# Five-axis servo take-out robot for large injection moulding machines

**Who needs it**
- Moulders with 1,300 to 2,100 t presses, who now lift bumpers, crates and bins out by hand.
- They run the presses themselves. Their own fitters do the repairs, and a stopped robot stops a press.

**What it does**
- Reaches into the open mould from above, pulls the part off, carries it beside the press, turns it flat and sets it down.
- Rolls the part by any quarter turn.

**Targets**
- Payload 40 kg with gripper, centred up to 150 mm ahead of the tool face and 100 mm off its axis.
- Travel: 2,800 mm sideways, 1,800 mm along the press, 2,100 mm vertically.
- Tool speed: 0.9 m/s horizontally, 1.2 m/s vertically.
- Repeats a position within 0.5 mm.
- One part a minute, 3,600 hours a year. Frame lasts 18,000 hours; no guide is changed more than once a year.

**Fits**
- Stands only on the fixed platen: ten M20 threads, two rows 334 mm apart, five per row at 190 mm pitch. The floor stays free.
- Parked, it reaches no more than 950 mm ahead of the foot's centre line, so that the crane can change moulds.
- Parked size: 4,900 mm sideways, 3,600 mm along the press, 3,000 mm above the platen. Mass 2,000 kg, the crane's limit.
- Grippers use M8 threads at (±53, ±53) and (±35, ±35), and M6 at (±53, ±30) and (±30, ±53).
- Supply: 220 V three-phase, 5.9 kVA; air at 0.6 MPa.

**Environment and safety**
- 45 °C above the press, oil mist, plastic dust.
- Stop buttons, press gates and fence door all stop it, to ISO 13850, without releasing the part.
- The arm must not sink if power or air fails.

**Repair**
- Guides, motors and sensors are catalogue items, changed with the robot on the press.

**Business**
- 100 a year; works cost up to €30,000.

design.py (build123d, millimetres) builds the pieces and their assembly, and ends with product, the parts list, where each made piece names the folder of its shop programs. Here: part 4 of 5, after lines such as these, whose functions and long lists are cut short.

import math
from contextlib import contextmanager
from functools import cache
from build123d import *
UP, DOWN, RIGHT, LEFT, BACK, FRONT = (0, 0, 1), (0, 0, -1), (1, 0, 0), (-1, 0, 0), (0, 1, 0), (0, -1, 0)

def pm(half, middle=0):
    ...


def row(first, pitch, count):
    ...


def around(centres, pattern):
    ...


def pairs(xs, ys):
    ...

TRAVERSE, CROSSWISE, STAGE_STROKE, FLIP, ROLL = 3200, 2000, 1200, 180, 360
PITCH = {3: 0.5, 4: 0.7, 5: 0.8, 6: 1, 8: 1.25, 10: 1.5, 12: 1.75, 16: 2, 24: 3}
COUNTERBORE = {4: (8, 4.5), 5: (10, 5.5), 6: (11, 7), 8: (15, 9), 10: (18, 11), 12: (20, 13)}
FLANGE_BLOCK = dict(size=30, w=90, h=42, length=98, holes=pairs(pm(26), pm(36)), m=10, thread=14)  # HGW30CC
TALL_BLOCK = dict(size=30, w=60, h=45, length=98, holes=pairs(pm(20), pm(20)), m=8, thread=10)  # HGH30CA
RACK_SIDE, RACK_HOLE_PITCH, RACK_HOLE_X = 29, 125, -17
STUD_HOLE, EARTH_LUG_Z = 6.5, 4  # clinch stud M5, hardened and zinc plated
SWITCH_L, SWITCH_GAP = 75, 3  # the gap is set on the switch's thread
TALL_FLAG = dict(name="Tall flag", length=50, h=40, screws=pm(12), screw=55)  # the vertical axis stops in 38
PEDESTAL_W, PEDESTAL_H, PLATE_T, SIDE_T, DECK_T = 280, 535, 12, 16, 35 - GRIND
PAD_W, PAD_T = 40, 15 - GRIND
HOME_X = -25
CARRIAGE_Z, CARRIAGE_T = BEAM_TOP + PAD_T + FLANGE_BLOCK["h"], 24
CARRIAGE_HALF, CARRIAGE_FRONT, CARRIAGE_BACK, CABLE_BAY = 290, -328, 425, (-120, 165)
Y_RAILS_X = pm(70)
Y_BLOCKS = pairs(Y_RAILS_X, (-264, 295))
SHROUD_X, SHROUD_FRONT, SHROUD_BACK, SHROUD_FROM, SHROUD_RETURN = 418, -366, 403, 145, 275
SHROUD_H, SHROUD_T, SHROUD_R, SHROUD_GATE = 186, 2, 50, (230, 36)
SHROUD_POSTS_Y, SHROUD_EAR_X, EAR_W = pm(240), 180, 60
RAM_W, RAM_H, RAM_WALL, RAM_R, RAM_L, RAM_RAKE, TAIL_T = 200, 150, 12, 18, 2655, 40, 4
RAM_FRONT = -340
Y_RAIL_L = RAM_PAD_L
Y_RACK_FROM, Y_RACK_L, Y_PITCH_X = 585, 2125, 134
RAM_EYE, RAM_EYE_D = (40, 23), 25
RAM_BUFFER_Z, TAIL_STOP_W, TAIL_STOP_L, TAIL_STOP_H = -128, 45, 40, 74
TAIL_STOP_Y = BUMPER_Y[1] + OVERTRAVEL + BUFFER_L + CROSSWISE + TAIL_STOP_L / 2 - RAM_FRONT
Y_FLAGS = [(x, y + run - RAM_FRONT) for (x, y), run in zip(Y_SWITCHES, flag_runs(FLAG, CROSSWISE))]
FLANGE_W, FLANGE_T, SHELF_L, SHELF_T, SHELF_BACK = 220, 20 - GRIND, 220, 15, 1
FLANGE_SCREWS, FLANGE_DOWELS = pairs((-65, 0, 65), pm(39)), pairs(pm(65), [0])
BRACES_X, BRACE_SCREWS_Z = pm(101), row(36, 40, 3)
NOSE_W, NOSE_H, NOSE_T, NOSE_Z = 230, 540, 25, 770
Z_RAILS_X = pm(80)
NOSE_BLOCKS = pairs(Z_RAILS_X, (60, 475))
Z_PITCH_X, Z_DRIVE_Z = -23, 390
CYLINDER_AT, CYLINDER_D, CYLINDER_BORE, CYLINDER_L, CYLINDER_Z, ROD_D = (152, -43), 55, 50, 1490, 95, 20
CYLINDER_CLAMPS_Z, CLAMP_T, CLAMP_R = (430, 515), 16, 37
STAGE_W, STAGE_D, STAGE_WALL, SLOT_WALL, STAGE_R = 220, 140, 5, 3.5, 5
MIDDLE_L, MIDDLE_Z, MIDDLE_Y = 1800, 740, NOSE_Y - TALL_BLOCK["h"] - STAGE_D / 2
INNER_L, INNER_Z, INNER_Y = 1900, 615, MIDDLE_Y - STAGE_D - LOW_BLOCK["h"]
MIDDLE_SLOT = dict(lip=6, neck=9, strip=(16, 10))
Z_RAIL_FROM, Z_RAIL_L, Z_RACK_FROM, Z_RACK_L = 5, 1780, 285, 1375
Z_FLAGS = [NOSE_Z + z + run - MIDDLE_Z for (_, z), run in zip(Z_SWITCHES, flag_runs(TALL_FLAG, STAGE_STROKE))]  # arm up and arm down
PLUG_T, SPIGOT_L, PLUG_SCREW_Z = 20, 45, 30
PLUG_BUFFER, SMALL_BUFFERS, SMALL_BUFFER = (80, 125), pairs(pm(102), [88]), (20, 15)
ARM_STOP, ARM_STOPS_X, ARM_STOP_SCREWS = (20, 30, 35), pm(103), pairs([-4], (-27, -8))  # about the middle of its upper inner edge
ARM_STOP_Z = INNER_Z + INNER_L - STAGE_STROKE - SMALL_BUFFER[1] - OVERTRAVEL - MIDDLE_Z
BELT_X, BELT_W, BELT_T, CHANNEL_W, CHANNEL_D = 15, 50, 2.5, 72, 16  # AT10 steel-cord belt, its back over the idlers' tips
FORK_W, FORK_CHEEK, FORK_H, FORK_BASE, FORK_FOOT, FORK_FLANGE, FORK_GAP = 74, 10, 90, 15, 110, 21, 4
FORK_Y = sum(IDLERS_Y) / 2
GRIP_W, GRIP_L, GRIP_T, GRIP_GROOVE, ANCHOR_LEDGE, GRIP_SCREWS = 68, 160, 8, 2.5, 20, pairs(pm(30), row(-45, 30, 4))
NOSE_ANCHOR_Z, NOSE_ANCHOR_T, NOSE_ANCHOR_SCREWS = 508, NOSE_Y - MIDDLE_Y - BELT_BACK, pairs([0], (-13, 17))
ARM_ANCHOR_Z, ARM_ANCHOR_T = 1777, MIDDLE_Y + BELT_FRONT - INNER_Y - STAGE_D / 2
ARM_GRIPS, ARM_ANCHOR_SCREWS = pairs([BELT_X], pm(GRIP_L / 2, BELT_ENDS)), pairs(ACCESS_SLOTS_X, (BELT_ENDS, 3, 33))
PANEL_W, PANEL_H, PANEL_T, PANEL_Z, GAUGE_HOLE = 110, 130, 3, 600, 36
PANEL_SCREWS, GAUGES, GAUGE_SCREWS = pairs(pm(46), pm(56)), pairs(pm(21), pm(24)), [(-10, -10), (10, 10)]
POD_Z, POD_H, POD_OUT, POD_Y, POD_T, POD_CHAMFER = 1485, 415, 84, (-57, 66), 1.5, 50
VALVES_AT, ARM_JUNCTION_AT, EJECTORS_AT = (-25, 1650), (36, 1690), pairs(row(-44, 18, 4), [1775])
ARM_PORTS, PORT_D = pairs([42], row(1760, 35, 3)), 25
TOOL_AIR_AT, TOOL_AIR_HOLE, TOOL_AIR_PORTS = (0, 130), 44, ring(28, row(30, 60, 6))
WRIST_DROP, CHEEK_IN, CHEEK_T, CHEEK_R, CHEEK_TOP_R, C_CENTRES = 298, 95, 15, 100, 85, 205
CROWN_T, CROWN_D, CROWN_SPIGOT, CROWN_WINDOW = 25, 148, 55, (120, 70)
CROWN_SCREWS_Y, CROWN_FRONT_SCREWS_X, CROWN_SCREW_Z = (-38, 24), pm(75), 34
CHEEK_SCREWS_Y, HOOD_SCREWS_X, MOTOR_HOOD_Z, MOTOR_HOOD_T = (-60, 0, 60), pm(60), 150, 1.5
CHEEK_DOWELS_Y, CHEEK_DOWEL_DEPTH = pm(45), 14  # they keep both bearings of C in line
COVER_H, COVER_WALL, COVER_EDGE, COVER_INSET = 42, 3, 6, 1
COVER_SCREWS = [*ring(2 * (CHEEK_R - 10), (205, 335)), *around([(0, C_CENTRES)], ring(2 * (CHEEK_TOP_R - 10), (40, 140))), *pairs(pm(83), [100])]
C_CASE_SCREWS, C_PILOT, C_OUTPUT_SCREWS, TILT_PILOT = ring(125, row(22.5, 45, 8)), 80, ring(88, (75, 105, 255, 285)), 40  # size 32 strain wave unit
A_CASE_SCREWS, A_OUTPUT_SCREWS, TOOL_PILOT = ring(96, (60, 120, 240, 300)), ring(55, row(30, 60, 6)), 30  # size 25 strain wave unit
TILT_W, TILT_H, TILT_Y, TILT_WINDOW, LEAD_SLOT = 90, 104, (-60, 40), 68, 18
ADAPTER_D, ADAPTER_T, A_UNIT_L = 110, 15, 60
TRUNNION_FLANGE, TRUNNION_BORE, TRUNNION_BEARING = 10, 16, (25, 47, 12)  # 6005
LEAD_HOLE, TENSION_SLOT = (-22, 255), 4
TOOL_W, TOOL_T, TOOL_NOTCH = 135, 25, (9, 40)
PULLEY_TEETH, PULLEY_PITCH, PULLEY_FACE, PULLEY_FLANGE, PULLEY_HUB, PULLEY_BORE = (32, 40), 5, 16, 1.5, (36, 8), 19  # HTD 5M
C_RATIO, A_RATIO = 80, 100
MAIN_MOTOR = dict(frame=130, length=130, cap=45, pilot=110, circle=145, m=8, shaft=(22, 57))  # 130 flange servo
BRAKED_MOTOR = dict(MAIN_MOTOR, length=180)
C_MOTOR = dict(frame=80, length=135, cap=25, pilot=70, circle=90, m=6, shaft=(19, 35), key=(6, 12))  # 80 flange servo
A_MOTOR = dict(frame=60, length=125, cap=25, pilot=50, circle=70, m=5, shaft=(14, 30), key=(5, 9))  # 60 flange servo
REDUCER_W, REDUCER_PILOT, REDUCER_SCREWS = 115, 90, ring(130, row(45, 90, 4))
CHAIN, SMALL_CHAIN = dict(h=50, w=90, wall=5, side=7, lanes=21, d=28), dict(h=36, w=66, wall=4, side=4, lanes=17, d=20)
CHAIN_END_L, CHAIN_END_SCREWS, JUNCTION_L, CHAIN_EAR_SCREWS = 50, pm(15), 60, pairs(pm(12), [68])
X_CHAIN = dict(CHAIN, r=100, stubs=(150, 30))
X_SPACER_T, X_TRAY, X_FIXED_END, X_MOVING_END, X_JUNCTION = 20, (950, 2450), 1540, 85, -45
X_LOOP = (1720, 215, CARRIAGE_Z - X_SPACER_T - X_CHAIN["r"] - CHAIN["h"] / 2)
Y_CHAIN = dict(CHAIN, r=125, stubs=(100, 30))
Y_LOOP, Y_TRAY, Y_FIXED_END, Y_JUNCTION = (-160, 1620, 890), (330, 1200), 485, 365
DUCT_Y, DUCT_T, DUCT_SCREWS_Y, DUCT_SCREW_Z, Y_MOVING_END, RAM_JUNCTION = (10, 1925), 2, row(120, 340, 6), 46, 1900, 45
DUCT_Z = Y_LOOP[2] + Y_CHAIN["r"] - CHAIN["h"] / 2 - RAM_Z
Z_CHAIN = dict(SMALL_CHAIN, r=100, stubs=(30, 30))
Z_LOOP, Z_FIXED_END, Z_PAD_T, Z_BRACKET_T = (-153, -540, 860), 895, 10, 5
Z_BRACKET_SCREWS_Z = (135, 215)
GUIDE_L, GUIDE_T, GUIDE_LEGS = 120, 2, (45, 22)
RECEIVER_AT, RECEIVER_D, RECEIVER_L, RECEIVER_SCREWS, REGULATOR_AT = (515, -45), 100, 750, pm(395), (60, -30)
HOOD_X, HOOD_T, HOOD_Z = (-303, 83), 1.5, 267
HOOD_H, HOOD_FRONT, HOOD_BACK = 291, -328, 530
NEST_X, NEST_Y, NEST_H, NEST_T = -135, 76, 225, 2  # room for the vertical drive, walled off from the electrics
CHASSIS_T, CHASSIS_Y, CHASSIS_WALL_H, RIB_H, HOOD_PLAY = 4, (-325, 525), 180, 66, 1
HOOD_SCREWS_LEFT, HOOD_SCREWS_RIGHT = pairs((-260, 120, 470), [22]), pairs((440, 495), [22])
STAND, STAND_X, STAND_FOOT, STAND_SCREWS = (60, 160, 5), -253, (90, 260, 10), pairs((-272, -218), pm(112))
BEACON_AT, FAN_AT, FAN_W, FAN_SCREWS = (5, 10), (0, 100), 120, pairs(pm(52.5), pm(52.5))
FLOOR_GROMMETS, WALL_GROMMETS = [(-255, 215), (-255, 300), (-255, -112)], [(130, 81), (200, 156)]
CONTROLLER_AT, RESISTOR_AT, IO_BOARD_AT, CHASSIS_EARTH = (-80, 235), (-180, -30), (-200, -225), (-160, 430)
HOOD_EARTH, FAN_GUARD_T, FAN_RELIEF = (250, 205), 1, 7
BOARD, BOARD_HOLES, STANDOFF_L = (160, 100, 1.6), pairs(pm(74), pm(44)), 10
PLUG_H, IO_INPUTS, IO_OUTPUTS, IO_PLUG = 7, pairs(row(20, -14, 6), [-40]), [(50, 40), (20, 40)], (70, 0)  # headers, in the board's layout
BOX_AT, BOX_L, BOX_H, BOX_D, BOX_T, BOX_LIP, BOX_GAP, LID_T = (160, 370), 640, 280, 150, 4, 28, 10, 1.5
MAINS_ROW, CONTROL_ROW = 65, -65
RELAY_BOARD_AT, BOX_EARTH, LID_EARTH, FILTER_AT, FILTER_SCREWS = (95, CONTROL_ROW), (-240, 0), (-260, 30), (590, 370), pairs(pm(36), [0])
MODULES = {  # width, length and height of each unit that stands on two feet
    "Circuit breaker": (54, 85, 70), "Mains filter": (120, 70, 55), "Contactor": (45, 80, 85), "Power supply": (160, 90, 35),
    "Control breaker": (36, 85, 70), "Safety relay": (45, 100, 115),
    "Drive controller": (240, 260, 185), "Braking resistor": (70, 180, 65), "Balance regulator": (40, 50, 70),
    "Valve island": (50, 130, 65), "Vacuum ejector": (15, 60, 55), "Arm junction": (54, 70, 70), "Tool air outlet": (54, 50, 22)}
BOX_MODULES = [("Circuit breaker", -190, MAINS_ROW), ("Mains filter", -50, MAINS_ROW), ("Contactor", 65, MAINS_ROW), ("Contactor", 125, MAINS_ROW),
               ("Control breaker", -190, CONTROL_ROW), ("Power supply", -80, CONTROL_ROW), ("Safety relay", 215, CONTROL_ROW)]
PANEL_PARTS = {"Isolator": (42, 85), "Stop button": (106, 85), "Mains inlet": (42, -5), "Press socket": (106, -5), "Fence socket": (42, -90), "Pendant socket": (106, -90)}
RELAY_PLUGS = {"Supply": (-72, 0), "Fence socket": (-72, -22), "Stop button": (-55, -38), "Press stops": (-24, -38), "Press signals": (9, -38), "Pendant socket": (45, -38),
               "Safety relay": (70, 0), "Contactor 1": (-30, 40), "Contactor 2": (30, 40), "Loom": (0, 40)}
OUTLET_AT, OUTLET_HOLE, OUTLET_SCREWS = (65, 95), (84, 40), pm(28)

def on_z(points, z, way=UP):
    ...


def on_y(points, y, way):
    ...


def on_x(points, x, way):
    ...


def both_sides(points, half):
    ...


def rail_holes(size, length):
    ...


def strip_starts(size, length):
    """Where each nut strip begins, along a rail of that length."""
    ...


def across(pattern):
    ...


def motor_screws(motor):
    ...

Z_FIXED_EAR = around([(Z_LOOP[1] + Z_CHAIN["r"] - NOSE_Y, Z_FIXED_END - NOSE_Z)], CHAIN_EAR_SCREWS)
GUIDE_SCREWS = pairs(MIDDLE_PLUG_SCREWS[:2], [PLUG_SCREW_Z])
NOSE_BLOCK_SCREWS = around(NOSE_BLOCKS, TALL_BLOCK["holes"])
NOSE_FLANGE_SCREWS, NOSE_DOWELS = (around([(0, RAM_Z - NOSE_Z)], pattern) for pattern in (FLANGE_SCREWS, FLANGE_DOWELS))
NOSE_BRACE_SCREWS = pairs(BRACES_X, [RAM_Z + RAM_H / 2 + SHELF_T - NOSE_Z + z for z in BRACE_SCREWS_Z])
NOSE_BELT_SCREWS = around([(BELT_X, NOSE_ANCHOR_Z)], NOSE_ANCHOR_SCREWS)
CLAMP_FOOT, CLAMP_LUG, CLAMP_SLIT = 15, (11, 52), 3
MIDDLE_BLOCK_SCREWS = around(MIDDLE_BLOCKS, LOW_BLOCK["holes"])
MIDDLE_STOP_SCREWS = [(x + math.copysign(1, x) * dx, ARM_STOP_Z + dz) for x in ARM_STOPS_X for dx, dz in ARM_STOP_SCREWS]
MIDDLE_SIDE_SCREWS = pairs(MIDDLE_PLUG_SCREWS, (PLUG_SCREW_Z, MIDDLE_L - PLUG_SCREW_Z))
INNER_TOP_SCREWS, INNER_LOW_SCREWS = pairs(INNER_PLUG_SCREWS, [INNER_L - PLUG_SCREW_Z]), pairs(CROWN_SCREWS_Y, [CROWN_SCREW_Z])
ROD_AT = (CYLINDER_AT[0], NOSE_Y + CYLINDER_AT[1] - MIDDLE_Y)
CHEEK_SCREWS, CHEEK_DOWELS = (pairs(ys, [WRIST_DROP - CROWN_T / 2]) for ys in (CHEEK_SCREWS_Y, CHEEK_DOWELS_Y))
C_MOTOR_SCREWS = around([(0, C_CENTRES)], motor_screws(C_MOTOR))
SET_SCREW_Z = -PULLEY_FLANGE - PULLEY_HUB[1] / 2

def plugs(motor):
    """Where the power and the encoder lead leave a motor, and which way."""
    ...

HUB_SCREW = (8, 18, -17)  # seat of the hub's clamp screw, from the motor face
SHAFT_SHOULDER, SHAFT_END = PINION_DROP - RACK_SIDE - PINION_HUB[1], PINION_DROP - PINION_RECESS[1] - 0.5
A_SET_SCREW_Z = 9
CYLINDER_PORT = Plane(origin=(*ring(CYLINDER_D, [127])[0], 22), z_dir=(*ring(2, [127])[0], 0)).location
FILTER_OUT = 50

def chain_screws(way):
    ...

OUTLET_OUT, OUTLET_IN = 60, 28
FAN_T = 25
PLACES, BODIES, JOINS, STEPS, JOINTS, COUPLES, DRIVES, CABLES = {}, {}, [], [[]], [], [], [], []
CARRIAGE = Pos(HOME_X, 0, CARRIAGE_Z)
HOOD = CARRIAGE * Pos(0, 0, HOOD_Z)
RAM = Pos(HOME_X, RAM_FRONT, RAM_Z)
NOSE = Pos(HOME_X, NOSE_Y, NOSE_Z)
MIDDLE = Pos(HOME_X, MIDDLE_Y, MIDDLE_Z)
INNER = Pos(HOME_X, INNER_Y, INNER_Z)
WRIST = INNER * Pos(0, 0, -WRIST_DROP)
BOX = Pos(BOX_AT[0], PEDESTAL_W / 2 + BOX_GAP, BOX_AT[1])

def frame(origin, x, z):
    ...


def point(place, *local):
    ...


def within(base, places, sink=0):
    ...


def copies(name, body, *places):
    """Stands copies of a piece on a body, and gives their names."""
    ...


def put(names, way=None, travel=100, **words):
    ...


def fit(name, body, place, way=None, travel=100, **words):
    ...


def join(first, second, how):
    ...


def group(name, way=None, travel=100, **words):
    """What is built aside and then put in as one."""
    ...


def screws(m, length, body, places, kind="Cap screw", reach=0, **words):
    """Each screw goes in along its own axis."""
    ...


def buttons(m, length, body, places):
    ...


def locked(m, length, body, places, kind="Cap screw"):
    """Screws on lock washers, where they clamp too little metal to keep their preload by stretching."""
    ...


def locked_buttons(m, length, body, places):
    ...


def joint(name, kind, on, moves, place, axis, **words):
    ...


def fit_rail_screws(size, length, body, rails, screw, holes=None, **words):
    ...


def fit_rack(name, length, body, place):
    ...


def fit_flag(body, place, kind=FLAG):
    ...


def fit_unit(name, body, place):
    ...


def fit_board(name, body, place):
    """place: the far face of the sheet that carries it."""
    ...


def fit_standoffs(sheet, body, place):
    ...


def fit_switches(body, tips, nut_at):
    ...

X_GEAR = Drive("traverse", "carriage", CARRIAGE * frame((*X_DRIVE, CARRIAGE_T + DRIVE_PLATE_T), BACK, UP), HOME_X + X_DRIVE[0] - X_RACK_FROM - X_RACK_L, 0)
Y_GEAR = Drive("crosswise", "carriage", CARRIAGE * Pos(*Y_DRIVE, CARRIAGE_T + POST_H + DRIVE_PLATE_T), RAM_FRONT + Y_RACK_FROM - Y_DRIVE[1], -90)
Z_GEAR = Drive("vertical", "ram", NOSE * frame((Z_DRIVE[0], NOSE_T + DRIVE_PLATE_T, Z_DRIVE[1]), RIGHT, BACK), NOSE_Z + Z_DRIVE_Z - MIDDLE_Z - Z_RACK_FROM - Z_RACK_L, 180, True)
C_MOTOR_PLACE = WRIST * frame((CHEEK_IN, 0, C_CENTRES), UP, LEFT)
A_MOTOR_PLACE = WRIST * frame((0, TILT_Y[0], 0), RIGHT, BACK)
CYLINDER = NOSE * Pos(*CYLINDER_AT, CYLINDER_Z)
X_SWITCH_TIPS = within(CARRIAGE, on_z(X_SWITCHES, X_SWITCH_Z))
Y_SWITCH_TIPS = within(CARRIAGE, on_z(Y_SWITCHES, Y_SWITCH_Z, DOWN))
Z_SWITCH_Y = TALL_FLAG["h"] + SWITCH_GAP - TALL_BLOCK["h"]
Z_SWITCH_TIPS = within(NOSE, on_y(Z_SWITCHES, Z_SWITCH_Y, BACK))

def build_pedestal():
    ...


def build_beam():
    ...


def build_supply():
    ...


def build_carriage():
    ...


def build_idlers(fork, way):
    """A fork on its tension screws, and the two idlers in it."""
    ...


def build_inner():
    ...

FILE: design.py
def build_telescope():
    body, back = "middle", STAGE_D / 2
    rack_x = Z_PITCH_X + RACK_HOLE_X
    fit("Middle stage", body, MIDDLE)
    fit("Rail strip", body, [MIDDLE * Pos(x, back - MIDDLE_SLOT["lip"], Z_RAIL_FROM + z) for x, z in pairs(Z_RAILS_X, strip_starts(30, Z_RAIL_L))], UP, MIDDLE_L)
    fit("Rack strip", body, MIDDLE * Pos(rack_x, back - MIDDLE_SLOT["lip"], Z_RAIL_FROM), UP, MIDDLE_L)
    fit("Lower plug", body, MIDDLE, DOWN, 60)
    fit("Upper plug", body, MIDDLE * Pos(0, 0, MIDDLE_L), UP, 60)
    fit("Chain guide", body, MIDDLE, LEFT)
    plain = [p for p in MIDDLE_SIDE_SCREWS if p not in GUIDE_SCREWS]
    buttons(6, 16, body, within(MIDDLE, on_x(MIDDLE_SIDE_SCREWS, STAGE_W / 2, RIGHT) + on_x(plain, -STAGE_W / 2, LEFT) + on_x(GUIDE_SCREWS, -STAGE_W / 2 - GUIDE_T, LEFT)))
    idlers = build_idlers(MIDDLE * frame((BELT_X, FORK_Y, -PLUG_T - FORK_GAP), LEFT, DOWN), DOWN)
    idlers += build_idlers(MIDDLE * Pos(BELT_X, FORK_Y, MIDDLE_L + PLUG_T + FORK_GAP), UP)
    nose_anchor, arm_anchor = NOSE * Pos(BELT_X, -NOSE_ANCHOR_T, NOSE_ANCHOR_Z), INNER * Pos(0, STAGE_D / 2 + ARM_ANCHOR_T, ARM_ANCHOR_Z)
    nose_grip = fit("Belt grip", "ram", nose_anchor * frame((0, 0, 0), RIGHT, BACK), BACK)
    arm_grips = [fit("Belt grip", "inner", arm_anchor * frame((x, 0, z), RIGHT, FRONT), FRONT) for x, z in ARM_GRIPS]
    belt = fit("Doubling belt", body, MIDDLE * Pos(BELT_X, 0, 0), in_place="wound")  # open-ended: threaded round the idlers, gripped at both ends, then jacked to 1500 N
    fit("Nose anchor", "ram", nose_anchor, BACK)
    screws(4, 40, "ram", within(nose_anchor, on_y(GRIP_SCREWS, NOSE_ANCHOR_T - ANCHOR_LEDGE, BACK)))
    fit("Arm anchor", "inner", arm_anchor, FRONT)
    screws(4, 25, "inner", within(arm_anchor, on_y(around(ARM_GRIPS, GRIP_SCREWS), 9 - ARM_ANCHOR_T, FRONT)))
    left, right = ARM_STOPS_X
    fit("Arm stop", body, [MIDDLE * Pos(left, -back, ARM_STOP_Z - ARM_STOP[2]) * Rot(0, 180, 0), MIDDLE * Pos(right, -back, ARM_STOP_Z)], FRONT)
    screws(6, 20, body, within(MIDDLE, on_y(MIDDLE_STOP_SCREWS, STAGE_WALL - back, BACK)))
    with group("inner stage", FRONT):
        build_inner()
    screws(6, 12, body, within(MIDDLE, on_y(MIDDLE_BLOCK_SCREWS, STAGE_WALL - back, BACK)))
    screws(6, 20, "inner", within(INNER, on_y(around([(0, ARM_ANCHOR_Z)], ARM_ANCHOR_SCREWS), back - STAGE_WALL, FRONT)))
    rails = [MIDDLE * frame((x, back, Z_RAIL_FROM), UP, BACK) for x in Z_RAILS_X]
    blocks = copies("Nose block", "ram", *[NOSE * frame((x, -TALL_BLOCK["h"], z), UP, BACK) for x, z in NOSE_BLOCKS])
    put(copies("Middle rail", body, *rails) + blocks, BACK)
    holes = rail_holes(30, Z_RAIL_L)
    covered = [h for h in holes if any(abs(MIDDLE_Z + Z_RAIL_FROM + h - NOSE_Z - z) < TALL_BLOCK["length"] / 2 + 10 for _, z in NOSE_BLOCKS)]
    fit_rail_screws(30, Z_RAIL_L, body, rails, 30, [h for h in holes if h not in covered])
    fit_rail_screws(30, Z_RAIL_L, body, rails, 30, covered, aside={name: [0, 0, 130] for name in blocks})
    rack = fit_rack("Vertical rack", Z_RACK_L, body, Z_GEAR.rack_place)
    for z in Z_FLAGS:
        fit_flag(body, MIDDLE * frame((rack_x, back, z), UP, BACK), TALL_FLAG)
    fit("Buffer", body, MIDDLE * on_z([PLUG_BUFFER], 0)[0], UP, 16)
    fit("Buffer", body, MIDDLE * on_z([PLUG_BUFFER], MIDDLE_L, DOWN)[0], DOWN, 16)
    fit("Rod joint", body, MIDDLE * Pos(*ROD_AT, 0), UP, 20)
    joint("vertical", "slide", "ram", body, MIDDLE, DOWN, range=[0, STAGE_STROKE])
    joint("telescope", "slide", body, "inner", INNER, DOWN, range=[0, STAGE_STROKE])
    COUPLES.append({"follows": "idler 1", "drive": "vertical", "between": idlers[:1] + nose_grip, "belt": belt[0]})
    COUPLES.append({"follows": "telescope", "drive": "idler 1", "between": arm_grips[0] + idlers[:1], "belt": belt[0]})
    COUPLES.extend({"follows": f"idler {k + 1}", "drive": "idler 1", "between": [idlers[k], idlers[0]], "belt": belt[0]} for k in (1, 2, 3))
    return rack


def build_ram():
    body, under, side = "ram", -RAM_H / 2, -RAM_W / 2
    rake = math.radians(RAM_RAKE)
    tube = fit("Ram", body, RAM)
    flange = fit("Ram flange", body, RAM, FRONT)
    shelf = fit("Shelf", body, RAM * Pos(0, -FLANGE_T, -under), UP)
    join(fit("Nose brace", body, [RAM * Pos(x, -FLANGE_T, SHELF_T - under) for x in BRACES_X], UP), shelf, "weld")
    pads = fit("Ram pad", body, RAM * Pos(Y_RAILS_X[0], 0, under), DOWN) + fit("Ram ledge", body, RAM * Pos(0, 0, under), DOWN)
    tail = fit("Tail plate", body, RAM * frame((0, RAM_L, 0), RIGHT, (0, math.cos(rake), math.sin(rake))), BACK)
    stop = fit("Tail stop", body, RAM * Pos(0, TAIL_STOP_Y, under), DOWN)
    join(flange + shelf + pads + tail + stop, tube, "weld")  # MAG fillets; stress relieved and straightened, then pads, flange and braces are ground
    fit("Ram grommet", body, RAM * on_x([RAM_EYE], -side, RIGHT)[0], RIGHT, 20)
    rails = [RAM * frame((x, 0, under - PAD_T), BACK, DOWN) for x in Y_RAILS_X]
    fit("Crosswise rail", body, rails, DOWN)
    fit_rail_screws(30, Y_RAIL_L, body, rails, 25)
    y_rack = fit_rack("Crosswise rack", Y_RACK_L, body, Y_GEAR.rack_place)
    for x, y in Y_FLAGS:
        fit_flag(body, RAM * frame((x, y, under - PAD_T), BACK, DOWN))
    fit("Buffer", body, RAM * on_y([(0, RAM_BUFFER_Z)], 0, BACK)[0], BACK, 16)
    join(fit("Dowel", body, within(RAM, on_y(FLANGE_DOWELS, 0, FRONT)), FRONT, 40), flange, "press")
    fit("Nose plate", body, NOSE, FRONT)
    screws(12, 30, body, within(NOSE, on_y(NOSE_FLANGE_SCREWS, 0, FRONT), COUNTERBORE[12][1]))
    screws(6, 30, body, within(NOSE, on_y(NOSE_BRACE_SCREWS, 0, FRONT), COUNTERBORE[6][1]))
    with group("telescope", FRONT, 150):
        z_rack = build_telescope()
    screws(8, 25, body, within(NOSE, on_y(NOSE_BLOCK_SCREWS, NOSE_T, BACK), COUNTERBORE[8][1]))
    screws(10, 35, body, within(NOSE, on_y(NOSE_BELT_SCREWS, NOSE_T, BACK), COUNTERBORE[10][1]))
    fit_switches(body, Z_SWITCH_TIPS, NOSE_T - Z_SWITCH_Y)
    Z_GEAR.fit_gear()
    Z_GEAR.fit_motor(z_rack, -1, 15, 5.73)
    clamps = [NOSE * Pos(*CYLINDER_AT, z) for z in CYLINDER_CLAMPS_Z]
    rings = fit("Cylinder clamp", body, clamps, RIGHT)
    screws(8, 30, body, within(NOSE, on_x(pairs([NOSE_T / 2], CYLINDER_CLAMPS_Z), NOSE_W / 2 + CLAMP_FOOT, RIGHT)))
    barrel = put(copies("Balance cylinder", body, CYLINDER) + copies("Piston rod", "middle", CYLINDER), UP, 600)[:1]
    screws(5, 20, body, [c * on_x([(8 - CLAMP_LUG[1], 0)], CLAMP_LUG[0], RIGHT)[0] for c in clamps])
    join(rings, barrel, "clamp")
    fit("Crosswise block", "carriage", [RAM * frame((x, y - RAM_FRONT, under - PAD_T), BACK, DOWN) for x, y in Y_BLOCKS], BACK, Y_RAIL_L + 50)
    fit("Buffer", body, RAM * on_y([(0, RAM_BUFFER_Z)], TAIL_STOP_Y - TAIL_STOP_L / 2, FRONT)[0], FRONT, 16)
    with group("ram duct", LEFT, 150):
        fit("Ram duct", body, RAM)
        for name, y in (("Junction", RAM_JUNCTION), ("Chain end", Y_MOVING_END)):
            place = RAM * frame((Y_LOOP[0], y, DUCT_Z + CHAIN["h"] / 2), BACK, UP)
            fit(name, body, place, UP)
            buttons(5, 8, body, within(place, chain_screws(DOWN), -DUCT_T))
    locked_buttons(6, 12, body, within(RAM, on_x(pairs(DUCT_SCREWS_Y, [DUCT_SCREW_Z]), side - DUCT_T, LEFT)))
    receiver = RAM * on_x([RECEIVER_AT], side, LEFT)[0]
    fit("Air receiver", body, receiver, LEFT, 150)
    screws(6, 16, body, within(receiver, on_z(pairs(RECEIVER_SCREWS, [0]), 6)))
    fit_unit("Balance regulator", body, RAM * on_x([REGULATOR_AT], side, LEFT)[0] * Rot(0, 0, 90))
    fit("Chain bracket", body, NOSE * Pos(-NOSE_W / 2, 0, 0), LEFT)
    screws(6, 16, body, within(NOSE, on_x(pairs([NOSE_T / 2], Z_BRACKET_SCREWS_Z), -NOSE_W / 2 - Z_BRACKET_T, LEFT)))
    loop = frame((HOME_X + Z_LOOP[0], *Z_LOOP[1:]), DOWN, RIGHT)
    chain = copies("Vertical chain", "middle", loop)  # its bend hangs from both runs and keeps pace with the middle stage
    put(copies("Small chain end", body, Pos(HOME_X + Z_LOOP[0], Z_LOOP[1] + Z_CHAIN["r"], Z_FIXED_END)) + chain, path=[[0, 0, GUIDE_LEGS[1]], [-150, 0, 0]])
    buttons(5, 8, body, within(NOSE, on_x(Z_FIXED_EAR, -NOSE_W / 2 - Z_BRACKET_T - 3, LEFT)))
    joint("crosswise", "slide", "carriage", body, RAM, FRONT, range=[0, CROSSWISE])
    return y_rack


def build_wrist():
    body, cheek = "inner", CHEEK_IN + CHEEK_T
    adapter = WRIST * frame((0, TILT_Y[0], 0), RIGHT, FRONT)
    a_unit, c_unit = adapter * Pos(0, 0, ADAPTER_T), WRIST * frame((CHEEK_IN, 0, 0), BACK, LEFT)
    fit("Tilting body", "flip", WRIST)
    with group("roll drive", FRONT, 200):
        fit("Roll adapter", "flip", adapter)
        a_motor = put(copies("A motor", "flip", A_MOTOR_PLACE) + copies("A motor rotor", "A rotor", A_MOTOR_PLACE), BACK, 50)
        screws(5, 25, "flip", within(A_MOTOR_PLACE, on_z(motor_screws(A_MOTOR), 12)))
        a_gear = put(copies("A wave generator", "A rotor", a_unit) + copies("A flexspline", "tool", a_unit) + copies("A reducer", "flip", a_unit), FRONT, 40)
        screws(4, 6, "A rotor", within(a_unit, on_y([(0, A_SET_SCREW_Z)], A_MOTOR["shaft"][0] / 2 + 6, BACK)), "Set screw")
    screws(6, 60, "flip", within(a_unit, on_z(A_CASE_SCREWS, 30)))
    c_gear = put(copies("C wave generator", "C input", c_unit) + copies("C flexspline", "flip", c_unit) + copies("C reducer", body, c_unit), RIGHT, 20)
    trunnion = WRIST * frame((-TILT_W / 2, 0, 0), BACK, LEFT)
    seated = trunnion * Pos(0, 0, CHEEK_IN - TILT_W / 2)
    with group("trunnion", LEFT, 20):  # its bearing is pressed on at the bench, with the flange on the anvil
        pin = fit("Trunnion", "flip", trunnion)
        join(put(copies("Trunnion bearing inner", "flip", seated) + copies("Trunnion bearing outer", body, seated), LEFT, 20)[:1], pin, "press")
    screws(8, 110, "flip", within(trunnion, on_z(C_OUTPUT_SCREWS, TRUNNION_FLANGE)))
    fit("Drive cheek", body, WRIST * Pos(CHEEK_IN, 0, 0), RIGHT, 70)
    screws(6, 20, body, within(WRIST, on_x(C_CASE_SCREWS, cheek, RIGHT), COUNTERBORE[6][1]))
    c_motor = put(copies("C motor", body, C_MOTOR_PLACE) + copies("C motor rotor", "C rotor", C_MOTOR_PLACE), LEFT, 50)
    screws(6, 35, body, within(C_MOTOR_PLACE, on_z(motor_screws(C_MOTOR), 12)))
    fit("Washer M6", body, within(WRIST, on_x(C_MOTOR_SCREWS, cheek, RIGHT)), RIGHT, 15)
    fit("Nut M6", body, within(WRIST, on_x(C_MOTOR_SCREWS, cheek + 1.6, RIGHT)), RIGHT, 15)
    with group("crown", LEFT, 20):
        crown = fit("Wrist crown", body, INNER)
        for way in (RIGHT, LEFT):
            join(fit("Small dowel", body, within(WRIST, on_x(CHEEK_DOWELS, way[0] * CHEEK_IN, way), CHEEK_DOWEL_DEPTH), way, 20), crown, "press")
    fit("Motor hood", body, WRIST, LEFT, 220)
    fit("Idle cheek", body, WRIST * Pos(-CHEEK_IN, 0, 0), LEFT, 30)
    fit("Cheek grommet", body, WRIST * on_x([LEAD_HOLE], -cheek, LEFT)[0], LEFT, 20)
    locked(8, 20, body, within(WRIST, both_sides(CHEEK_SCREWS, cheek), COUNTERBORE[8][1]))
    hood = pairs(HOOD_SCREWS_X, [WRIST_DROP - CROWN_T / 2])
    locked_buttons(4, 8, body, within(WRIST, on_y(hood, -CROWN_D / 2 - MOTOR_HOOD_T, FRONT) + on_y(hood, CROWN_D / 2 + MOTOR_HOOD_T, BACK)))
    teeth_from = cheek + 1 + PULLEY_HUB[1] + PULLEY_FLANGE
    pulleys = []
    for name, wheel, place in (("Motor pulley", "C rotor", frame((teeth_from, 0, C_CENTRES), UP, RIGHT)), ("Reducer pulley", "C input", frame((teeth_from + PULLEY_FACE, 0, 0), BACK, LEFT))):
        pulleys += fit(name, wheel, WRIST * place, RIGHT, 50)
        screws(5, 8, wheel, within(WRIST * place, on_y([(0, SET_SCREW_Z)], PULLEY_BORE / 2 + 8, BACK)), "Set screw")
    belt = fit("Wrist belt", body, WRIST * Pos(teeth_from + 0.5, 0, 0), in_place="wound")  # endless; the motor then slides up in its slots
    fit("Belt cover", body, WRIST * Pos(cheek, 0, 0), RIGHT, 50)
    screws(4, 40, body, within(WRIST, on_x(COVER_SCREWS, cheek + COVER_H - 12, RIGHT)))
    plate = a_unit * Pos(0, 0, A_UNIT_L)
    fit("Tool plate", "tool", plate, FRONT, 20)
    screws(6, 30, "tool", within(plate, on_z(A_OUTPUT_SCREWS, TOOL_T), COUNTERBORE[6][1]))
    joint("C", "hinge", body, "flip", WRIST, RIGHT, range=[0, FLIP])
    joint("C input", "hinge", body, "C input", WRIST, RIGHT)
    joint("C rotor", "hinge", body, "C rotor", C_MOTOR_PLACE, RIGHT)
    joint("A", "hinge", "flip", "tool", WRIST, FRONT, range=pm(ROLL / 2))
    joint("A rotor", "hinge", "flip", "A rotor", WRIST, FRONT)
    COUPLES.append({"follows": "C input", "drive": "C", "ratio": -C_RATIO, "between": c_gear[:2], "unit": True})
    COUPLES.append({"follows": "C rotor", "drive": "C input", "between": pulleys, "belt": belt[0]})
    COUPLES.append({"follows": "A rotor", "drive": "A", "ratio": -A_RATIO, "between": a_gear[:2], "unit": True})
    DRIVES.append({"joint": "C", "by": c_motor, "rated": 170, "peak": 300, "speed": 180, "brake": True})  # 2.39 N m x 100 x 0.72; the reducer limits the peak
    DRIVES.append({"joint": "A", "by": a_motor, "rated": 85, "peak": 200, "speed": 180, "brake": True})  # 1.27 N m x 100 x 0.67


IO_BOARD = HOOD * frame((*IO_BOARD_AT, 0), BACK, UP)


def build_enclosure():
    body, (left, right), t = "carriage", HOOD_X, CHASSIS_T
    with group("chassis", path=[[0, 0, 15], [-600, 0, 0]]):
        foot = fit("Stand foot", body, CARRIAGE * Pos(STAND_X, 0, CARRIAGE_T))
        stand = fit("Stand", body, CARRIAGE * Pos(STAND_X, 0, CARRIAGE_T + STAND_FOOT[2]), UP)
        chassis = fit("Chassis", body, HOOD, UP)
        rib = fit("Chassis rib", body, HOOD * Pos(0, NEST_Y, 0), UP, 200)
        cover = fit("Nest cover", body, HOOD, UP, 240)
        join(stand, foot + chassis, "weld")
        join(rib + cover, chassis, "weld")
        join(cover, rib, "weld")
        fit_standoffs(chassis, body, IO_BOARD)
        join(fit("Earth stud", body, HOOD * Pos(*CHASSIS_EARTH, t) * Rot(0, 0, -90), UP, 20), chassis, "press")
        *looms, switches = within(HOOD, on_z(FLOOR_GROMMETS, t))
        join(fit("Floor grommet", body, looms, UP, 12) + fit("Switch grommet", body, switches * Rot(0, 0, 90), UP, 12), chassis, "press")
        fan = HOOD * on_x([FAN_AT], left + t, RIGHT)[0]
        fit("Fan", body, fan, RIGHT)
        fit("Fan guard", body, fan * Pos(0, 0, FAN_T), RIGHT)
        screws(4, 30, body, within(fan, on_z(FAN_SCREWS, FAN_T + FAN_GUARD_T)))
        fit_board("IO board", body, IO_BOARD)
        fit_unit("Drive controller", body, HOOD * Pos(*CONTROLLER_AT, t))
        fit_unit("Braking resistor", body, HOOD * Pos(*RESISTOR_AT, t))
    screws(8, 25, body, within(CARRIAGE, on_z(STAND_SCREWS, CARRIAGE_T + STAND_FOOT[2])))
    with group("hood", UP, 320):
        roof = fit("Hood roof", body, HOOD)
        sides = fit("Hood right", body, HOOD * Pos(right, 0, 0), RIGHT) + fit("Hood left", body, HOOD * Pos(left, 0, 0), LEFT)
        join(sides, roof, "weld")  # TIG, ground flush
        join(fit("Earth stud", body, HOOD * on_x([HOOD_EARTH], left, RIGHT)[0], RIGHT, 20), sides[1:], "press")
        join(fit("Wall grommet", body, within(HOOD, on_x(WALL_GROMMETS, right + HOOD_T, RIGHT)), RIGHT, 12), sides[:1], "press")
        fit("Beacon", body, HOOD * Pos(*BEACON_AT, HOOD_H), UP, 20)
        fit("Beacon nut", body, HOOD * Pos(*BEACON_AT, HOOD_H - HOOD_T - 6), DOWN, 20)
    locked_buttons(4, 8, body, within(HOOD, on_x(HOOD_SCREWS_LEFT, left - HOOD_T, LEFT) + on_x(HOOD_SCREWS_RIGHT, right + HOOD_T, RIGHT)))


def build_robot():
    build_pedestal()
    x_rack = build_beam()
    build_supply()
    build_carriage()
    with group("ram", path=[[0, -30, 0], [0, 0, 700]]):
        y_rack = build_ram()
    screws(10, 50, "carriage", within(CARRIAGE, on_z(around(Y_BLOCKS, across(FLANGE_BLOCK["holes"])), 0, DOWN), COUNTERBORE[10][1]), reach=150)
    build_enclosure()
    Y_GEAR.fit_gear()
    X_GEAR.fit_motor(x_rack, -1, 10, 5.73)
    Y_GEAR.fit_motor(y_rack, 1, 10, 5.41)
    fit("Shroud post", "carriage", within(CARRIAGE, on_x(pairs(SHROUD_POSTS_Y, [CARRIAGE_T / 2]), CARRIAGE_HALF, RIGHT)), RIGHT, 20)
    with group("shroud", RIGHT, 320):
        join(fit("Shroud", "carriage", CARRIAGE), fit("Shroud lid", "carriage", CARRIAGE * Pos(0, 0, SHROUD_H), UP), "weld")  # TIG, ground flush
    ears = on_x(pairs(SHROUD_POSTS_Y, [CARRIAGE_T / 2]), SHROUD_X + SHROUD_T, RIGHT) + on_y([(SHROUD_EAR_X, CARRIAGE_T / 2)], SHROUD_FRONT - SHROUD_T, FRONT)
    locked_buttons(6, 12, "carriage", within(CARRIAGE, ears))
    with group("wrist", DOWN, 70):
        build_wrist()
    buttons(6, 16, "inner", within(INNER, both_sides(INNER_LOW_SCREWS, STAGE_W / 2) + on_y(pairs(CROWN_FRONT_SCREWS_X, [CROWN_SCREW_Z]), -STAGE_D / 2, FRONT)))


# ================================================================ Cables and hoses
BLACK, GREY, ORANGE, BLUE, EARTH = "black rubber", "#55585c plastic", "#d96a1e plastic", "#2f6fc0 plastic", "#7fae2a plastic"
CHAIN_BLACK = "#1c1c1e plastic"


def lead(d, finish, *stretches):
    """Each stretch is a body, its frame and corner points; a corner bends at three diameters, or at its fourth number."""
    corners = [(body, Vector(point(base, *p[:3])), p[3] if len(p) > 3 else 3 * d + 1) for body, base, *points in stretches for p in points]
    ways = [(b[1] - a[1]).normalized() for a, b in zip(corners, corners[1:])]
    through = []
    for (body, here, radius), a, b in zip(corners, ways[:1] + ways, ways + ways[-1:]):
        run = radius * math.tan(math.radians(a.get_angle(b)) / 2)
        for spot, way in ((here - a * run, a), (here + b * run, b)):
            if not through or (Vector(through[-1][1]) - spot).length > 0.5:
                through.append([body, [round(v, 1) for v in spot], [round(v, 3) + 0 for v in way]])
    CABLES.append({"d": d, "finish": finish, "through": through})


def local(base, place):
    return point(base.inverse() * place)


def wire_supply():
    """Mains leads are 2.5 mm2 a core, 10 thick; so is the earth lead, 4 thick."""
    inside, board_top = 38 - BOX_L / 2, STANDOFF_L + BOARD[2] + PLUG_H
    plug, outlet = dict(zip(RELAY_PLUGS, around([RELAY_BOARD_AT], RELAY_PLUGS.values()))), BOX_L / 2 - OUTLET_IN
    spot = {name: (inside, *yz) for name, yz in PANEL_PARTS.items()}
    breaker, mains_filter, first, second, fuse, supply, relay = (pm(MODULES[name][0] / 2, x) for name, x, _ in BOX_MODULES)
    box = lambda d, finish, *points: lead(d, finish, ("base", BOX, *points))
    box(10, BLACK, spot["Mains inlet"], (inside + 36, 42, -5), (inside + 36, 42, 79), (inside, 42, 79))
    box(10, BLACK, (inside, 42, 93), (breaker[0], 42, 93))
    for a, b in ((breaker, mains_filter), (mains_filter, first), (first, second)):
        box(10, BLACK, (a[1], 40, MAINS_ROW), (b[0], 40, MAINS_ROW))
    box(10, BLACK, (second[1], 65, 95), (outlet, 65, 95))
    box(10, BLACK, (sum(fuse) / 2, 25, 22.5), (sum(fuse) / 2, 25, -22.5))
    box(6, BLACK, (fuse[1], 25, CONTROL_ROW), (supply[0], 25, CONTROL_ROW))
    lug = (BOX_EARTH[0] - 16, BOX_T + EARTH_LUG_Z, BOX_EARTH[1])
    box(4, EARTH, (inside, 35, -12), (inside + 13, 35, -12), (inside + 13, *lug[1:]), lug)
    (x, z), (lid_x, lid_z), lid_y = BOX_EARTH, LID_EARTH, BOX_D - EARTH_LUG_Z
    box(4, EARTH, (x + 4.6, BOX_T + 7, z), (275, BOX_T + 7, z), (275, 30, 103), (outlet, 30, 103))  # on to the controller
    box(4, EARTH, (x, BOX_T + 14, z), (x + 12, 60, z), (x + 12, 118, lid_z), (-90, 118, lid_z), (-90, lid_y, lid_z), (lid_x + 16, lid_y, lid_z))  # with slack to lift the lid
    box(5, GREY, (-60, 30, -20), (-60, 30, 0), (265, 30, 0), (265, 34, 85), (outlet, 34, 85))  # 24 V for controller and valves
    box(4, GREY, (-40, 22, -20), (-40, 22, 8), (first[0] + 10, 22, 8), (first[0] + 10, 22, 25))  # 24 V for the brakes, through a contact of each contactor
    box(4, GREY, (first[1], 70, MAINS_ROW), (second[0], 70, MAINS_ROW))
    box(4, GREY, (second[1], 80, 100), (outlet, 80, 100))
    (x, z), y = FILTER_AT, PEDESTAL_W / 2 + FILTER_OUT
    lead(4, GREY, ("base", Pos(), (x - 26, y, z + 15), (x - 70, y, z + 15), (x - 70, y, BOX_AT[1] + OUTLET_AT[1] - 21)))  # pressure switch
    x, z = plug["Supply"]
    box(4, GREY, (supply[1], 33, z), (x, 33, z), (x, board_top, z))
    for name, socket, dz in (("Stop button", "Stop button", 0), ("Press stops", "Press socket", -4), ("Press signals", "Press socket", 4), ("Pendant socket", "Pendant socket", 0)):
        (x, z), (_, y, level) = plug[name], spot[socket]
        box(6, GREY, (inside, y, level + dz), (x, y, level + dz), (x, 70, z), (x, board_top, z))
    (x, z), (_, y, level) = plug["Fence socket"], spot["Fence socket"]
    box(5, GREY, spot["Fence socket"], (inside + 25, y, level), (inside + 55, 92, level), (x, 92, z), (x, board_top, z))
    for x, z in (plug["Contactor 1"], plug["Contactor 2"]):
        box(5, GREY, (x, 50, 25), (x, 50, z), (x, board_top, z))
    x, z = plug["Safety relay"]
    box(7, GREY, (x, board_top, z), (x, 60, z), (relay[0], 60, z))
    x, z = plug["Loom"]
    box(6, GREY, (x, board_top, z), (x, 70, z), (x + 45, 70, 5), (255, 70, 5), (255, 50, 85), (outlet, 50, 85))

def side_bands(chain, start, end):
    """A straight run between two (body, place) ends, whose x is across the chain's height and whose y is across its width: the edges of both side bands."""
    d = chain["side"]
    for x, y in pairs(pm((chain["h"] - d) / 2 - 3), pm((chain["w"] - d) / 2)):
        lead(d, CHAIN_BLACK, *((body, place, (x, y, 0)) for body, place in (start, end)))


def wire_runs():
    half = CHAIN_END_L / 2
    (x, y, z), r, (low, high) = X_LOOP, X_CHAIN["r"], X_CHAIN["stubs"]
    end = lambda x, level: frame((x, y, z + level), UP, RIGHT)
    side_bands(CHAIN, ("base", end(X_FIXED_END + half, -r)), ("traverse loop", end(x - low, -r)))
    side_bands(CHAIN, ("carriage", end(HOME_X + X_MOVING_END + half, r)), ("traverse loop", end(x - high, r)))
    (x, y, z), r, (low, high) = Y_LOOP, Y_CHAIN["r"], Y_CHAIN["stubs"]
    end = lambda y, level: frame((HOME_X + x, y, z + level), UP, BACK)
    side_bands(CHAIN, ("carriage", end(Y_FIXED_END + half, -r)), ("crosswise loop", end(y - low, -r)))
    side_bands(CHAIN, ("ram", end(RAM_FRONT + Y_MOVING_END + half, r)), ("crosswise loop", end(y - high, r)))
    (x, y, z), r, (low, high) = Z_LOOP, Z_CHAIN["r"], Z_CHAIN["stubs"]
    end = lambda side, z: frame((HOME_X + x, y + side, z), BACK, UP)
    side_bands(SMALL_CHAIN, ("ram", end(r, Z_FIXED_END)), ("middle", end(r, z + low)))
    side_bands(SMALL_CHAIN, ("inner", end(-r, INNER_Z + POD_Z)), ("middle", end(-r, z + high)))


def wire_chains():
    for lane, d, finish in ((-1, CHAIN["d"], BLACK), (1, CHAIN["d"], BLACK), (0, 10, BLUE)):
        (x, y, z), r = X_LOOP, X_CHAIN["r"]
        y += lane * CHAIN["lanes"]
        level, outlet = BOX_AT[1] + OUTLET_AT[1], BOX_AT[0] + BOX_L / 2 + OUTLET_OUT
        start = [(outlet, y, level), (680, y, level)] if lane else [(FILTER_AT[0] + 26, PEDESTAL_W / 2 + FILTER_OUT, FILTER_AT[1]), (670, PEDESTAL_W / 2 + FILTER_OUT, FILTER_AT[1]), (740, y, level)]
        lead(d, finish, ("base", Pos(), *start, (860, y, z - r), (X_FIXED_END, y, z - r)), ("traverse loop", Pos(), (x + r, y, z - r, r), (x + r, y, z + r, r)),
             ("carriage", Pos(HOME_X, 0, 0), (X_MOVING_END + CHAIN_END_L / 2, y, z + r), (X_JUNCTION + JUNCTION_L / 2, y, z + r)))
        (x, y, z), r, base = Y_LOOP, Y_CHAIN["r"], Pos(HOME_X, 0, 0)
        x += lane * CHAIN["lanes"]
        lead(d, finish, ("carriage", base, (x, Y_JUNCTION + JUNCTION_L / 2, z - r), (x, Y_FIXED_END + CHAIN_END_L / 2, z - r)), ("crosswise loop", base, (x, y + r, z - r, r), (x, y + r, z + r, r)),
             ("ram", base, (x, RAM_FRONT + Y_MOVING_END, z + r), (x, RAM_FRONT + RAM_JUNCTION + JUNCTION_L / 2, z + r)))
        top, (x, y, z), r = z + r, Z_LOOP, Z_CHAIN["r"]
        x += lane * SMALL_CHAIN["lanes"]
        lead(SMALL_CHAIN["d"] if lane else d, finish, ("ram", base, (x, RAM_FRONT + RAM_JUNCTION - JUNCTION_L / 2, top), (x, y + r, top), (x, y + r, Z_FIXED_END)),
             ("middle", base, (x, y + r, z - r, r), (x, y - r, z - r, r)),
             ("inner", base, (x, y - r, INNER_Z + POD_Z), (x, y - r, INNER_Z + ARM_JUNCTION_AT[1] - MODULES["Arm junction"][1] / 2)))


def wire_carriage():
    car = lambda d, finish, *points: lead(d, finish, ("carriage", CARRIAGE, *points))
    hood = lambda d, finish, *points: lead(d, finish, ("carriage", HOOD, *points))
    left, right = pm(MODULES["Drive controller"][0] / 2, CONTROLLER_AT[0])
    x_level, y_level = X_LOOP[2] + X_CHAIN["r"] - CARRIAGE_Z, Y_LOOP[2] - Y_CHAIN["r"] - CARRIAGE_Z
    x_face, y_face, board_top = X_JUNCTION - JUNCTION_L / 2, Y_JUNCTION - JUNCTION_L / 2, STANDOFF_L + BOARD[2] + PLUG_H
    (ax, ay), (bx, by), (cx, cy) = FLOOR_GROMMETS
    for side, finish in zip(pm(9), (BLACK, GREY)):
        car(14, finish, (x_face, ay + side, x_level), (ax, ay + side, x_level), (ax, ay + side, HOOD_Z + 70), (left, ay + side, HOOD_Z + 70))
        car(14, finish, (Y_LOOP[0] - 20 + side, y_face, y_level), (Y_LOOP[0] - 20 + side, 280, y_level), (Y_LOOP[0] - 20 + side, 280, 40), (bx, by - side, 125), (bx, by - side, HOOD_Z + 110), (left, by - side, HOOD_Z + 110))
    car(10, BLUE, (x_face, 248, x_level), (-135, 248, x_level), (-135, 290, y_level), (-135, y_face, y_level))
    for gear, (y, z) in zip((X_GEAR, Y_GEAR), WALL_GROMMETS):
        for plug, d, side in zip(plugs(MAIN_MOTOR), (10, 6), (-4, 5)):
            tip = local(CARRIAGE, gear.motor_place * plug)
            car(d, BLACK, tip, (tip[0], y, tip[2]), (HOOD_X[1] + 25, y, HOOD_Z + z + side), (right, y, HOOD_Z + z + side))
    *inputs, beacon, fan, link = around([IO_BOARD_AT], across([*IO_INPUTS, *IO_OUTPUTS, IO_PLUG]))
    for k, tip in enumerate(X_SWITCH_TIPS + Y_SWITCH_TIPS):
        x, y, z = local(CARRIAGE, tip * Pos(0, 0, SWITCH_L))
        rise, lane = cx - 9 + 6 * k, (cx - 9 + 6 * k, cy, HOOD_Z - 60)
        out = -298 - 7 * k
        way = [(x, y, z + 13), (x, cy, z + 13), (rise, cy, z + 13)] if k < 2 else [(x, y, z - 16), (out, y, z - 16), (out, y, 60), (out, cy, 150)]
        car(4, BLACK, (x, y, z), *way, lane, (rise, cy, HOOD_Z + 55), (*inputs[k], HOOD_Z + 55), (*inputs[k], HOOD_Z + board_top))
    hood(4, BLACK, (*BEACON_AT, HOOD_H - 14), (*BEACON_AT, HOOD_H - 35), (*beacon, HOOD_H - 35), (*beacon, board_top))
    hood(4, BLACK, (HOOD_X[0] + 16, FAN_AT[0] - FAN_W / 2, 110), (HOOD_X[0] + 16, fan[1], 110), (*fan, 110), (*fan, board_top))
    hood(6, GREY, (*link, board_top), (*link, 125), (left + 20, 40, 125), (left + 20, CONTROLLER_AT[1] - MODULES["Drive controller"][1] / 2, 125))
    for x, header in zip(row(left + 32, 8, 2), inputs[-2:]):  # the vertical axis's switches arrive in the signal loom
        hood(4, BLACK, (x, CONTROLLER_AT[1] - MODULES["Drive controller"][1] / 2, 140), (x, 40, 140), (*header, 140), (*header, board_top))
    lug = (CHASSIS_EARTH[0], CHASSIS_EARTH[1] - 16, CHASSIS_T + EARTH_LUG_Z)
    hood(4, EARTH, (lug[0], CONTROLLER_AT[1] + MODULES["Drive controller"][1] / 2, lug[2]), lug)
    (y, z), x = HOOD_EARTH, HOOD_X[0] + EARTH_LUG_Z
    hood(4, EARTH, (*CHASSIS_EARTH, CHASSIS_T + 14), (*CHASSIS_EARTH, 90), (x + 25, y + 75, z), (x, y + 50, z), (x, y + 16, z))
    x, y = RESISTOR_AT[0] + 25, RESISTOR_AT[1] + 70
    hood(6, ORANGE, (x, y, CHASSIS_T + MODULES["Braking resistor"][2]), (x, y, RIB_H + 30), (x, CONTROLLER_AT[1] - MODULES["Drive controller"][1] / 2, RIB_H + 30))


def wire_ram():
    ram = lambda d, finish, *points: lead(d, finish, ("ram", RAM, *points))
    lid, side = DUCT_Z + CHAIN["h"], -RAM_W / 2
    for plug, d, level, y in zip(plugs(BRAKED_MOTOR), (10, 6), (110, 126), (62, 48)):
        tip = local(RAM, Z_GEAR.motor_place * plug)
        ram(d, BLACK, tip, (side - 24, *tip[1:]), (side - 24, tip[1], level), (side - 24, y, level), (side - 24, y, lid))
    upper, lower = (local(RAM, tip * Pos(0, 0, SWITCH_L)) for tip in Z_SWITCH_TIPS[::-1])
    ram(4, BLACK, upper, (upper[0], 44, upper[2]), (side - 24, 44, upper[2]), (side - 24, 34, 126), (side - 24, 34, lid))
    ram(4, BLACK, lower, (lower[0], 44, lower[2]), (lower[0], 44, lower[2] - 28), (lower[0], -8, lower[2] - 28), (-200, -8, lower[2] - 28), (-200, -8, lid - 20), (-200, RAM_JUNCTION - JUNCTION_L / 2, lid - 20))
    (ry, rz), (ty, tz) = REGULATOR_AT, RECEIVER_AT
    ram(8, BLUE, (Y_LOOP[0] - CHAIN["w"] / 2, ry, lid - 12), (-238, ry, lid - 12), (-238, ry, rz), (side - MODULES["Balance regulator"][2], ry, rz))
    ram(8, BLUE, (side - 62, ry + 25, rz - 10), (side - 62, ty - RECEIVER_L / 2, tz))
    port = local(RAM, CYLINDER * CYLINDER_PORT)
    ram(8, BLACK, (side, ry, rz), (side + 45, ry, rz), (40, *RAM_EYE), (128, *RAM_EYE), (128, -15, RAM_EYE[1] - 30), (128, -15, port[2]), (128, port[1] + 10, port[2]), port)


def wire_arm():
    side, (jy, jz) = -STAGE_W / 2, ARM_JUNCTION_AT
    top = jz + MODULES["Arm junction"][1] / 2
    arm = lambda d, finish, *points: lead(d, finish, ("inner", INNER, *points))
    (py, pz), (sy, sz), (qy, qz) = ARM_PORTS
    for plug, dy in zip(plugs(C_MOTOR), pm(3.2)):
        tip = local(INNER, C_MOTOR_PLACE * plug)
        arm(6, BLACK, (side - 30, py + dy, top), (side - 30, py + dy, pz - 3.2), (tip[0], py + dy, pz - 3.2), (tip[0], tip[1], 1500), tip)
    for plug, dy in zip(plugs(A_MOTOR), pm(3.2)):
        tip, hole = local(WRIST, A_MOTOR_PLACE * plug), (LEAD_HOLE[0] + dy, LEAD_HOLE[1])
        lead(6, BLACK, ("inner", INNER, (side - 45, py + dy, top), (side - 45, py + dy, pz + 3.2), (-35, py + dy, pz + 3.2), (-35, hole[0], 1500)),
             ("inner", WRIST, (-35, *hole), (-145 - dy, *hole), (-145 - dy, 0, -dy)), ("flip", WRIST, (-35, 0, -dy), (-39, 128, -dy), (0, 128, tip[2]), tip))
    valves, ejectors = VALVES_AT[1] + MODULES["Valve island"][1] / 2, EJECTORS_AT[0][1]
    arm(6, BLUE, (side - 50, jy - 27, jz), (side - 50, VALVES_AT[0] + 25, jz))
    arm(4, GREY, (side - 30, jy - 27, jz), (side - 30, VALVES_AT[0] + 25, jz))
    for y, _ in EJECTORS_AT:
        arm(4, BLUE, (side - 35, min(y, -4), valves), (side - 35, y, ejectors - 30))
    x, y, z = side - 46, EJECTORS_AT[0][0], ejectors + MODULES["Vacuum ejector"][1] / 2
    arm(12, BLUE, (x, y, z), (x, y + 12, z + 12), (x, qy, qz), (-60, qy, qz), (-60, TOOL_AIR_AT[0], 1500), (-60, *TOOL_AIR_AT), (side, *TOOL_AIR_AT))  # four vacuum and two gripper lines, drawn as one sleeve from a 45 degree fitting on the first ejector
    for k, (x, z) in enumerate(GAUGES):
        y, lane, port = -STAGE_D / 2 - PANEL_T + 14, -40 + 6 * (k % 2), (sy - 6 + 4 * k, sz)
        arm(4, GREY, (x, y, PANEL_Z + z), (x, lane, PANEL_Z + z), (x, lane, 1500), (-20 + 5 * k, *port), (side - 60, *port), (side - 60, port[0], top))
        tee = (TOOL_AIR_AT[0] + math.copysign(9, x), TOOL_AIR_AT[1] + math.copysign(2.5, z))
        arm(4, BLUE, (x + 4.3, y, PANEL_Z + z), (x + 4.3, lane + 18, PANEL_Z + z), (x + 4.3, lane + 18, 240), (-45, *tee), (side, *tee))  # senses its vacuum line


# ================================================================ Pieces
S235, S355, DC01, AL, BRIGHT = "mild steel S235", "structural steel S355", "steel DC01", "aluminium 6061-T6", "aluminium 6063-T6"
WHITE, DARK, GUIDE = "#f3f1ef paint", "#2a2a2c paint", "#a8926f paint"
MADE = [
    (S235, WHITE, "Foot, Pedestal front, Pedestal back, Pedestal deck, Heel web, Toe web, Belly web, Bulkhead, Deck rib, Diaphragm, Rail pad, Side pad, Rack pad, End stop, Traverse tray, Tray bracket, "
     "Crosswise tray, Tray arm, Carriage plate, Apron, Apron gusset, Stand foot, Stand, Chassis, Chassis rib, Nest cover, Tail plate, Ram pad, Ram ledge, Ram flange, Tail stop, Shelf, Nose brace, Nose plate, Chain bracket"),
    (S355, WHITE, "Traverse beam, Ram"),
    (DC01, WHITE, "Shroud, Shroud lid, Hood roof, Hood right, Hood left, Supply box, Supply lid, Ram duct, Chain guide, Valve pod, Motor hood"),
    (S235, "zinc steel", "Flag, Tall flag, Riser, Bumper, Arm stop, Drive post, Drive plate, Belt grip"),
    (S235, "blackened steel", "Rail strip, Rack strip, Inner strip"),
    (BRIGHT, WHITE, "Middle stage, Inner stage"),
    (AL, WHITE, "Idler fork, Drive cheek, Idle cheek, Wrist crown"),
    (AL, "aluminium", "Chain spacer, Chain pad, Cylinder clamp, Idler, Nose anchor, Arm anchor, Tilting body, Roll adapter, Motor pulley, Reducer pulley"),
    (AL, DARK, "Upper plug, Lower plug, Arm cap, Belt cover, Tool plate"),
    ("aluminium 5052-H32", "#55565a paint", "Gauge panel"),
    ("case-hardening steel 16MnCr5", "steel", "Pinion"),
    ("steel C45", "blackened steel", "Pinion washer, Idler axle, Trunnion"),
    ("ABS", "#f3f1ef plastic", "End cap"),
    ("FR4", "#1f6b3a plastic", "Relay board, IO board"),
]
SCREW_STANDARDS = {"Cap screw": "ISO4762", "Button screw": "ISO7380", "Countersunk screw": "ISO10642", "Set screw": "ISO4026"}


def material_of(name):
    return next(material for material, _, names in MADE if name in names.split(", "))


def bought(name, grams, finish, material="mild steel S235", threads=()):
    return {"bought": name, "grams": grams, "finish": finish, "material": material, **({"threads": list(threads)} if threads else {})}


def tapped(places, m, depth):
    return [{"male": False, "d": m, "pitch": PITCH[m], "from": point(p), "to": point(p, 0, 0, -depth)} for p in places]


def stud(m, start, end, pitch=None):
    return [{"male": True, "d": m, "pitch": pitch or PITCH[m], "from": [0, 0, start], "to": [0, 0, end]}]


def guide(rail, block_name, model, kind, length, block_grams):
    name, steel = f"linear guide {model} x {length}", "bearing steel 100Cr6"
    return {rail: bought(name, round(length * (4.47 if kind["size"] == 30 else 3.21)), GUIDE, steel),
            block_name: bought(name, block_grams, "#303032 paint", steel, tapped(on_z(kind["holes"], kind["h"]), kind["m"], kind["thread"]))}


def servo(piece, name, grams):
    return {piece: bought(name, round(0.75 * grams), "#1c1c1e paint", AL), piece + " rotor": bought(name, round(0.25 * grams), "steel", "steel C45")}


def planetary(piece, ratio, length, neck, grams):
    name = f"planetary reducer 115 frame {ratio}:1, keyed 32 shaft in tapered roller bearings for 10 kN"
    return {piece: bought(name, grams - 2600, "aluminium", AL, tapped(on_z(REDUCER_SCREWS, 0, DOWN) + on_z(motor_screws(MAIN_MOTOR), length), 8, 16)),
            piece + " carrier": bought(name, 2000, "steel", "alloy steel 42CrMo4", tapped(on_z([(0, 0)], -SHAFT_END - neck, DOWN), 8, 19)),
            piece + " sun": bought(name, 600, "steel", "alloy steel 42CrMo4", tapped(on_x([(HUB_SCREW[1], length + HUB_SCREW[2])], -1, RIGHT), 6, 17))}
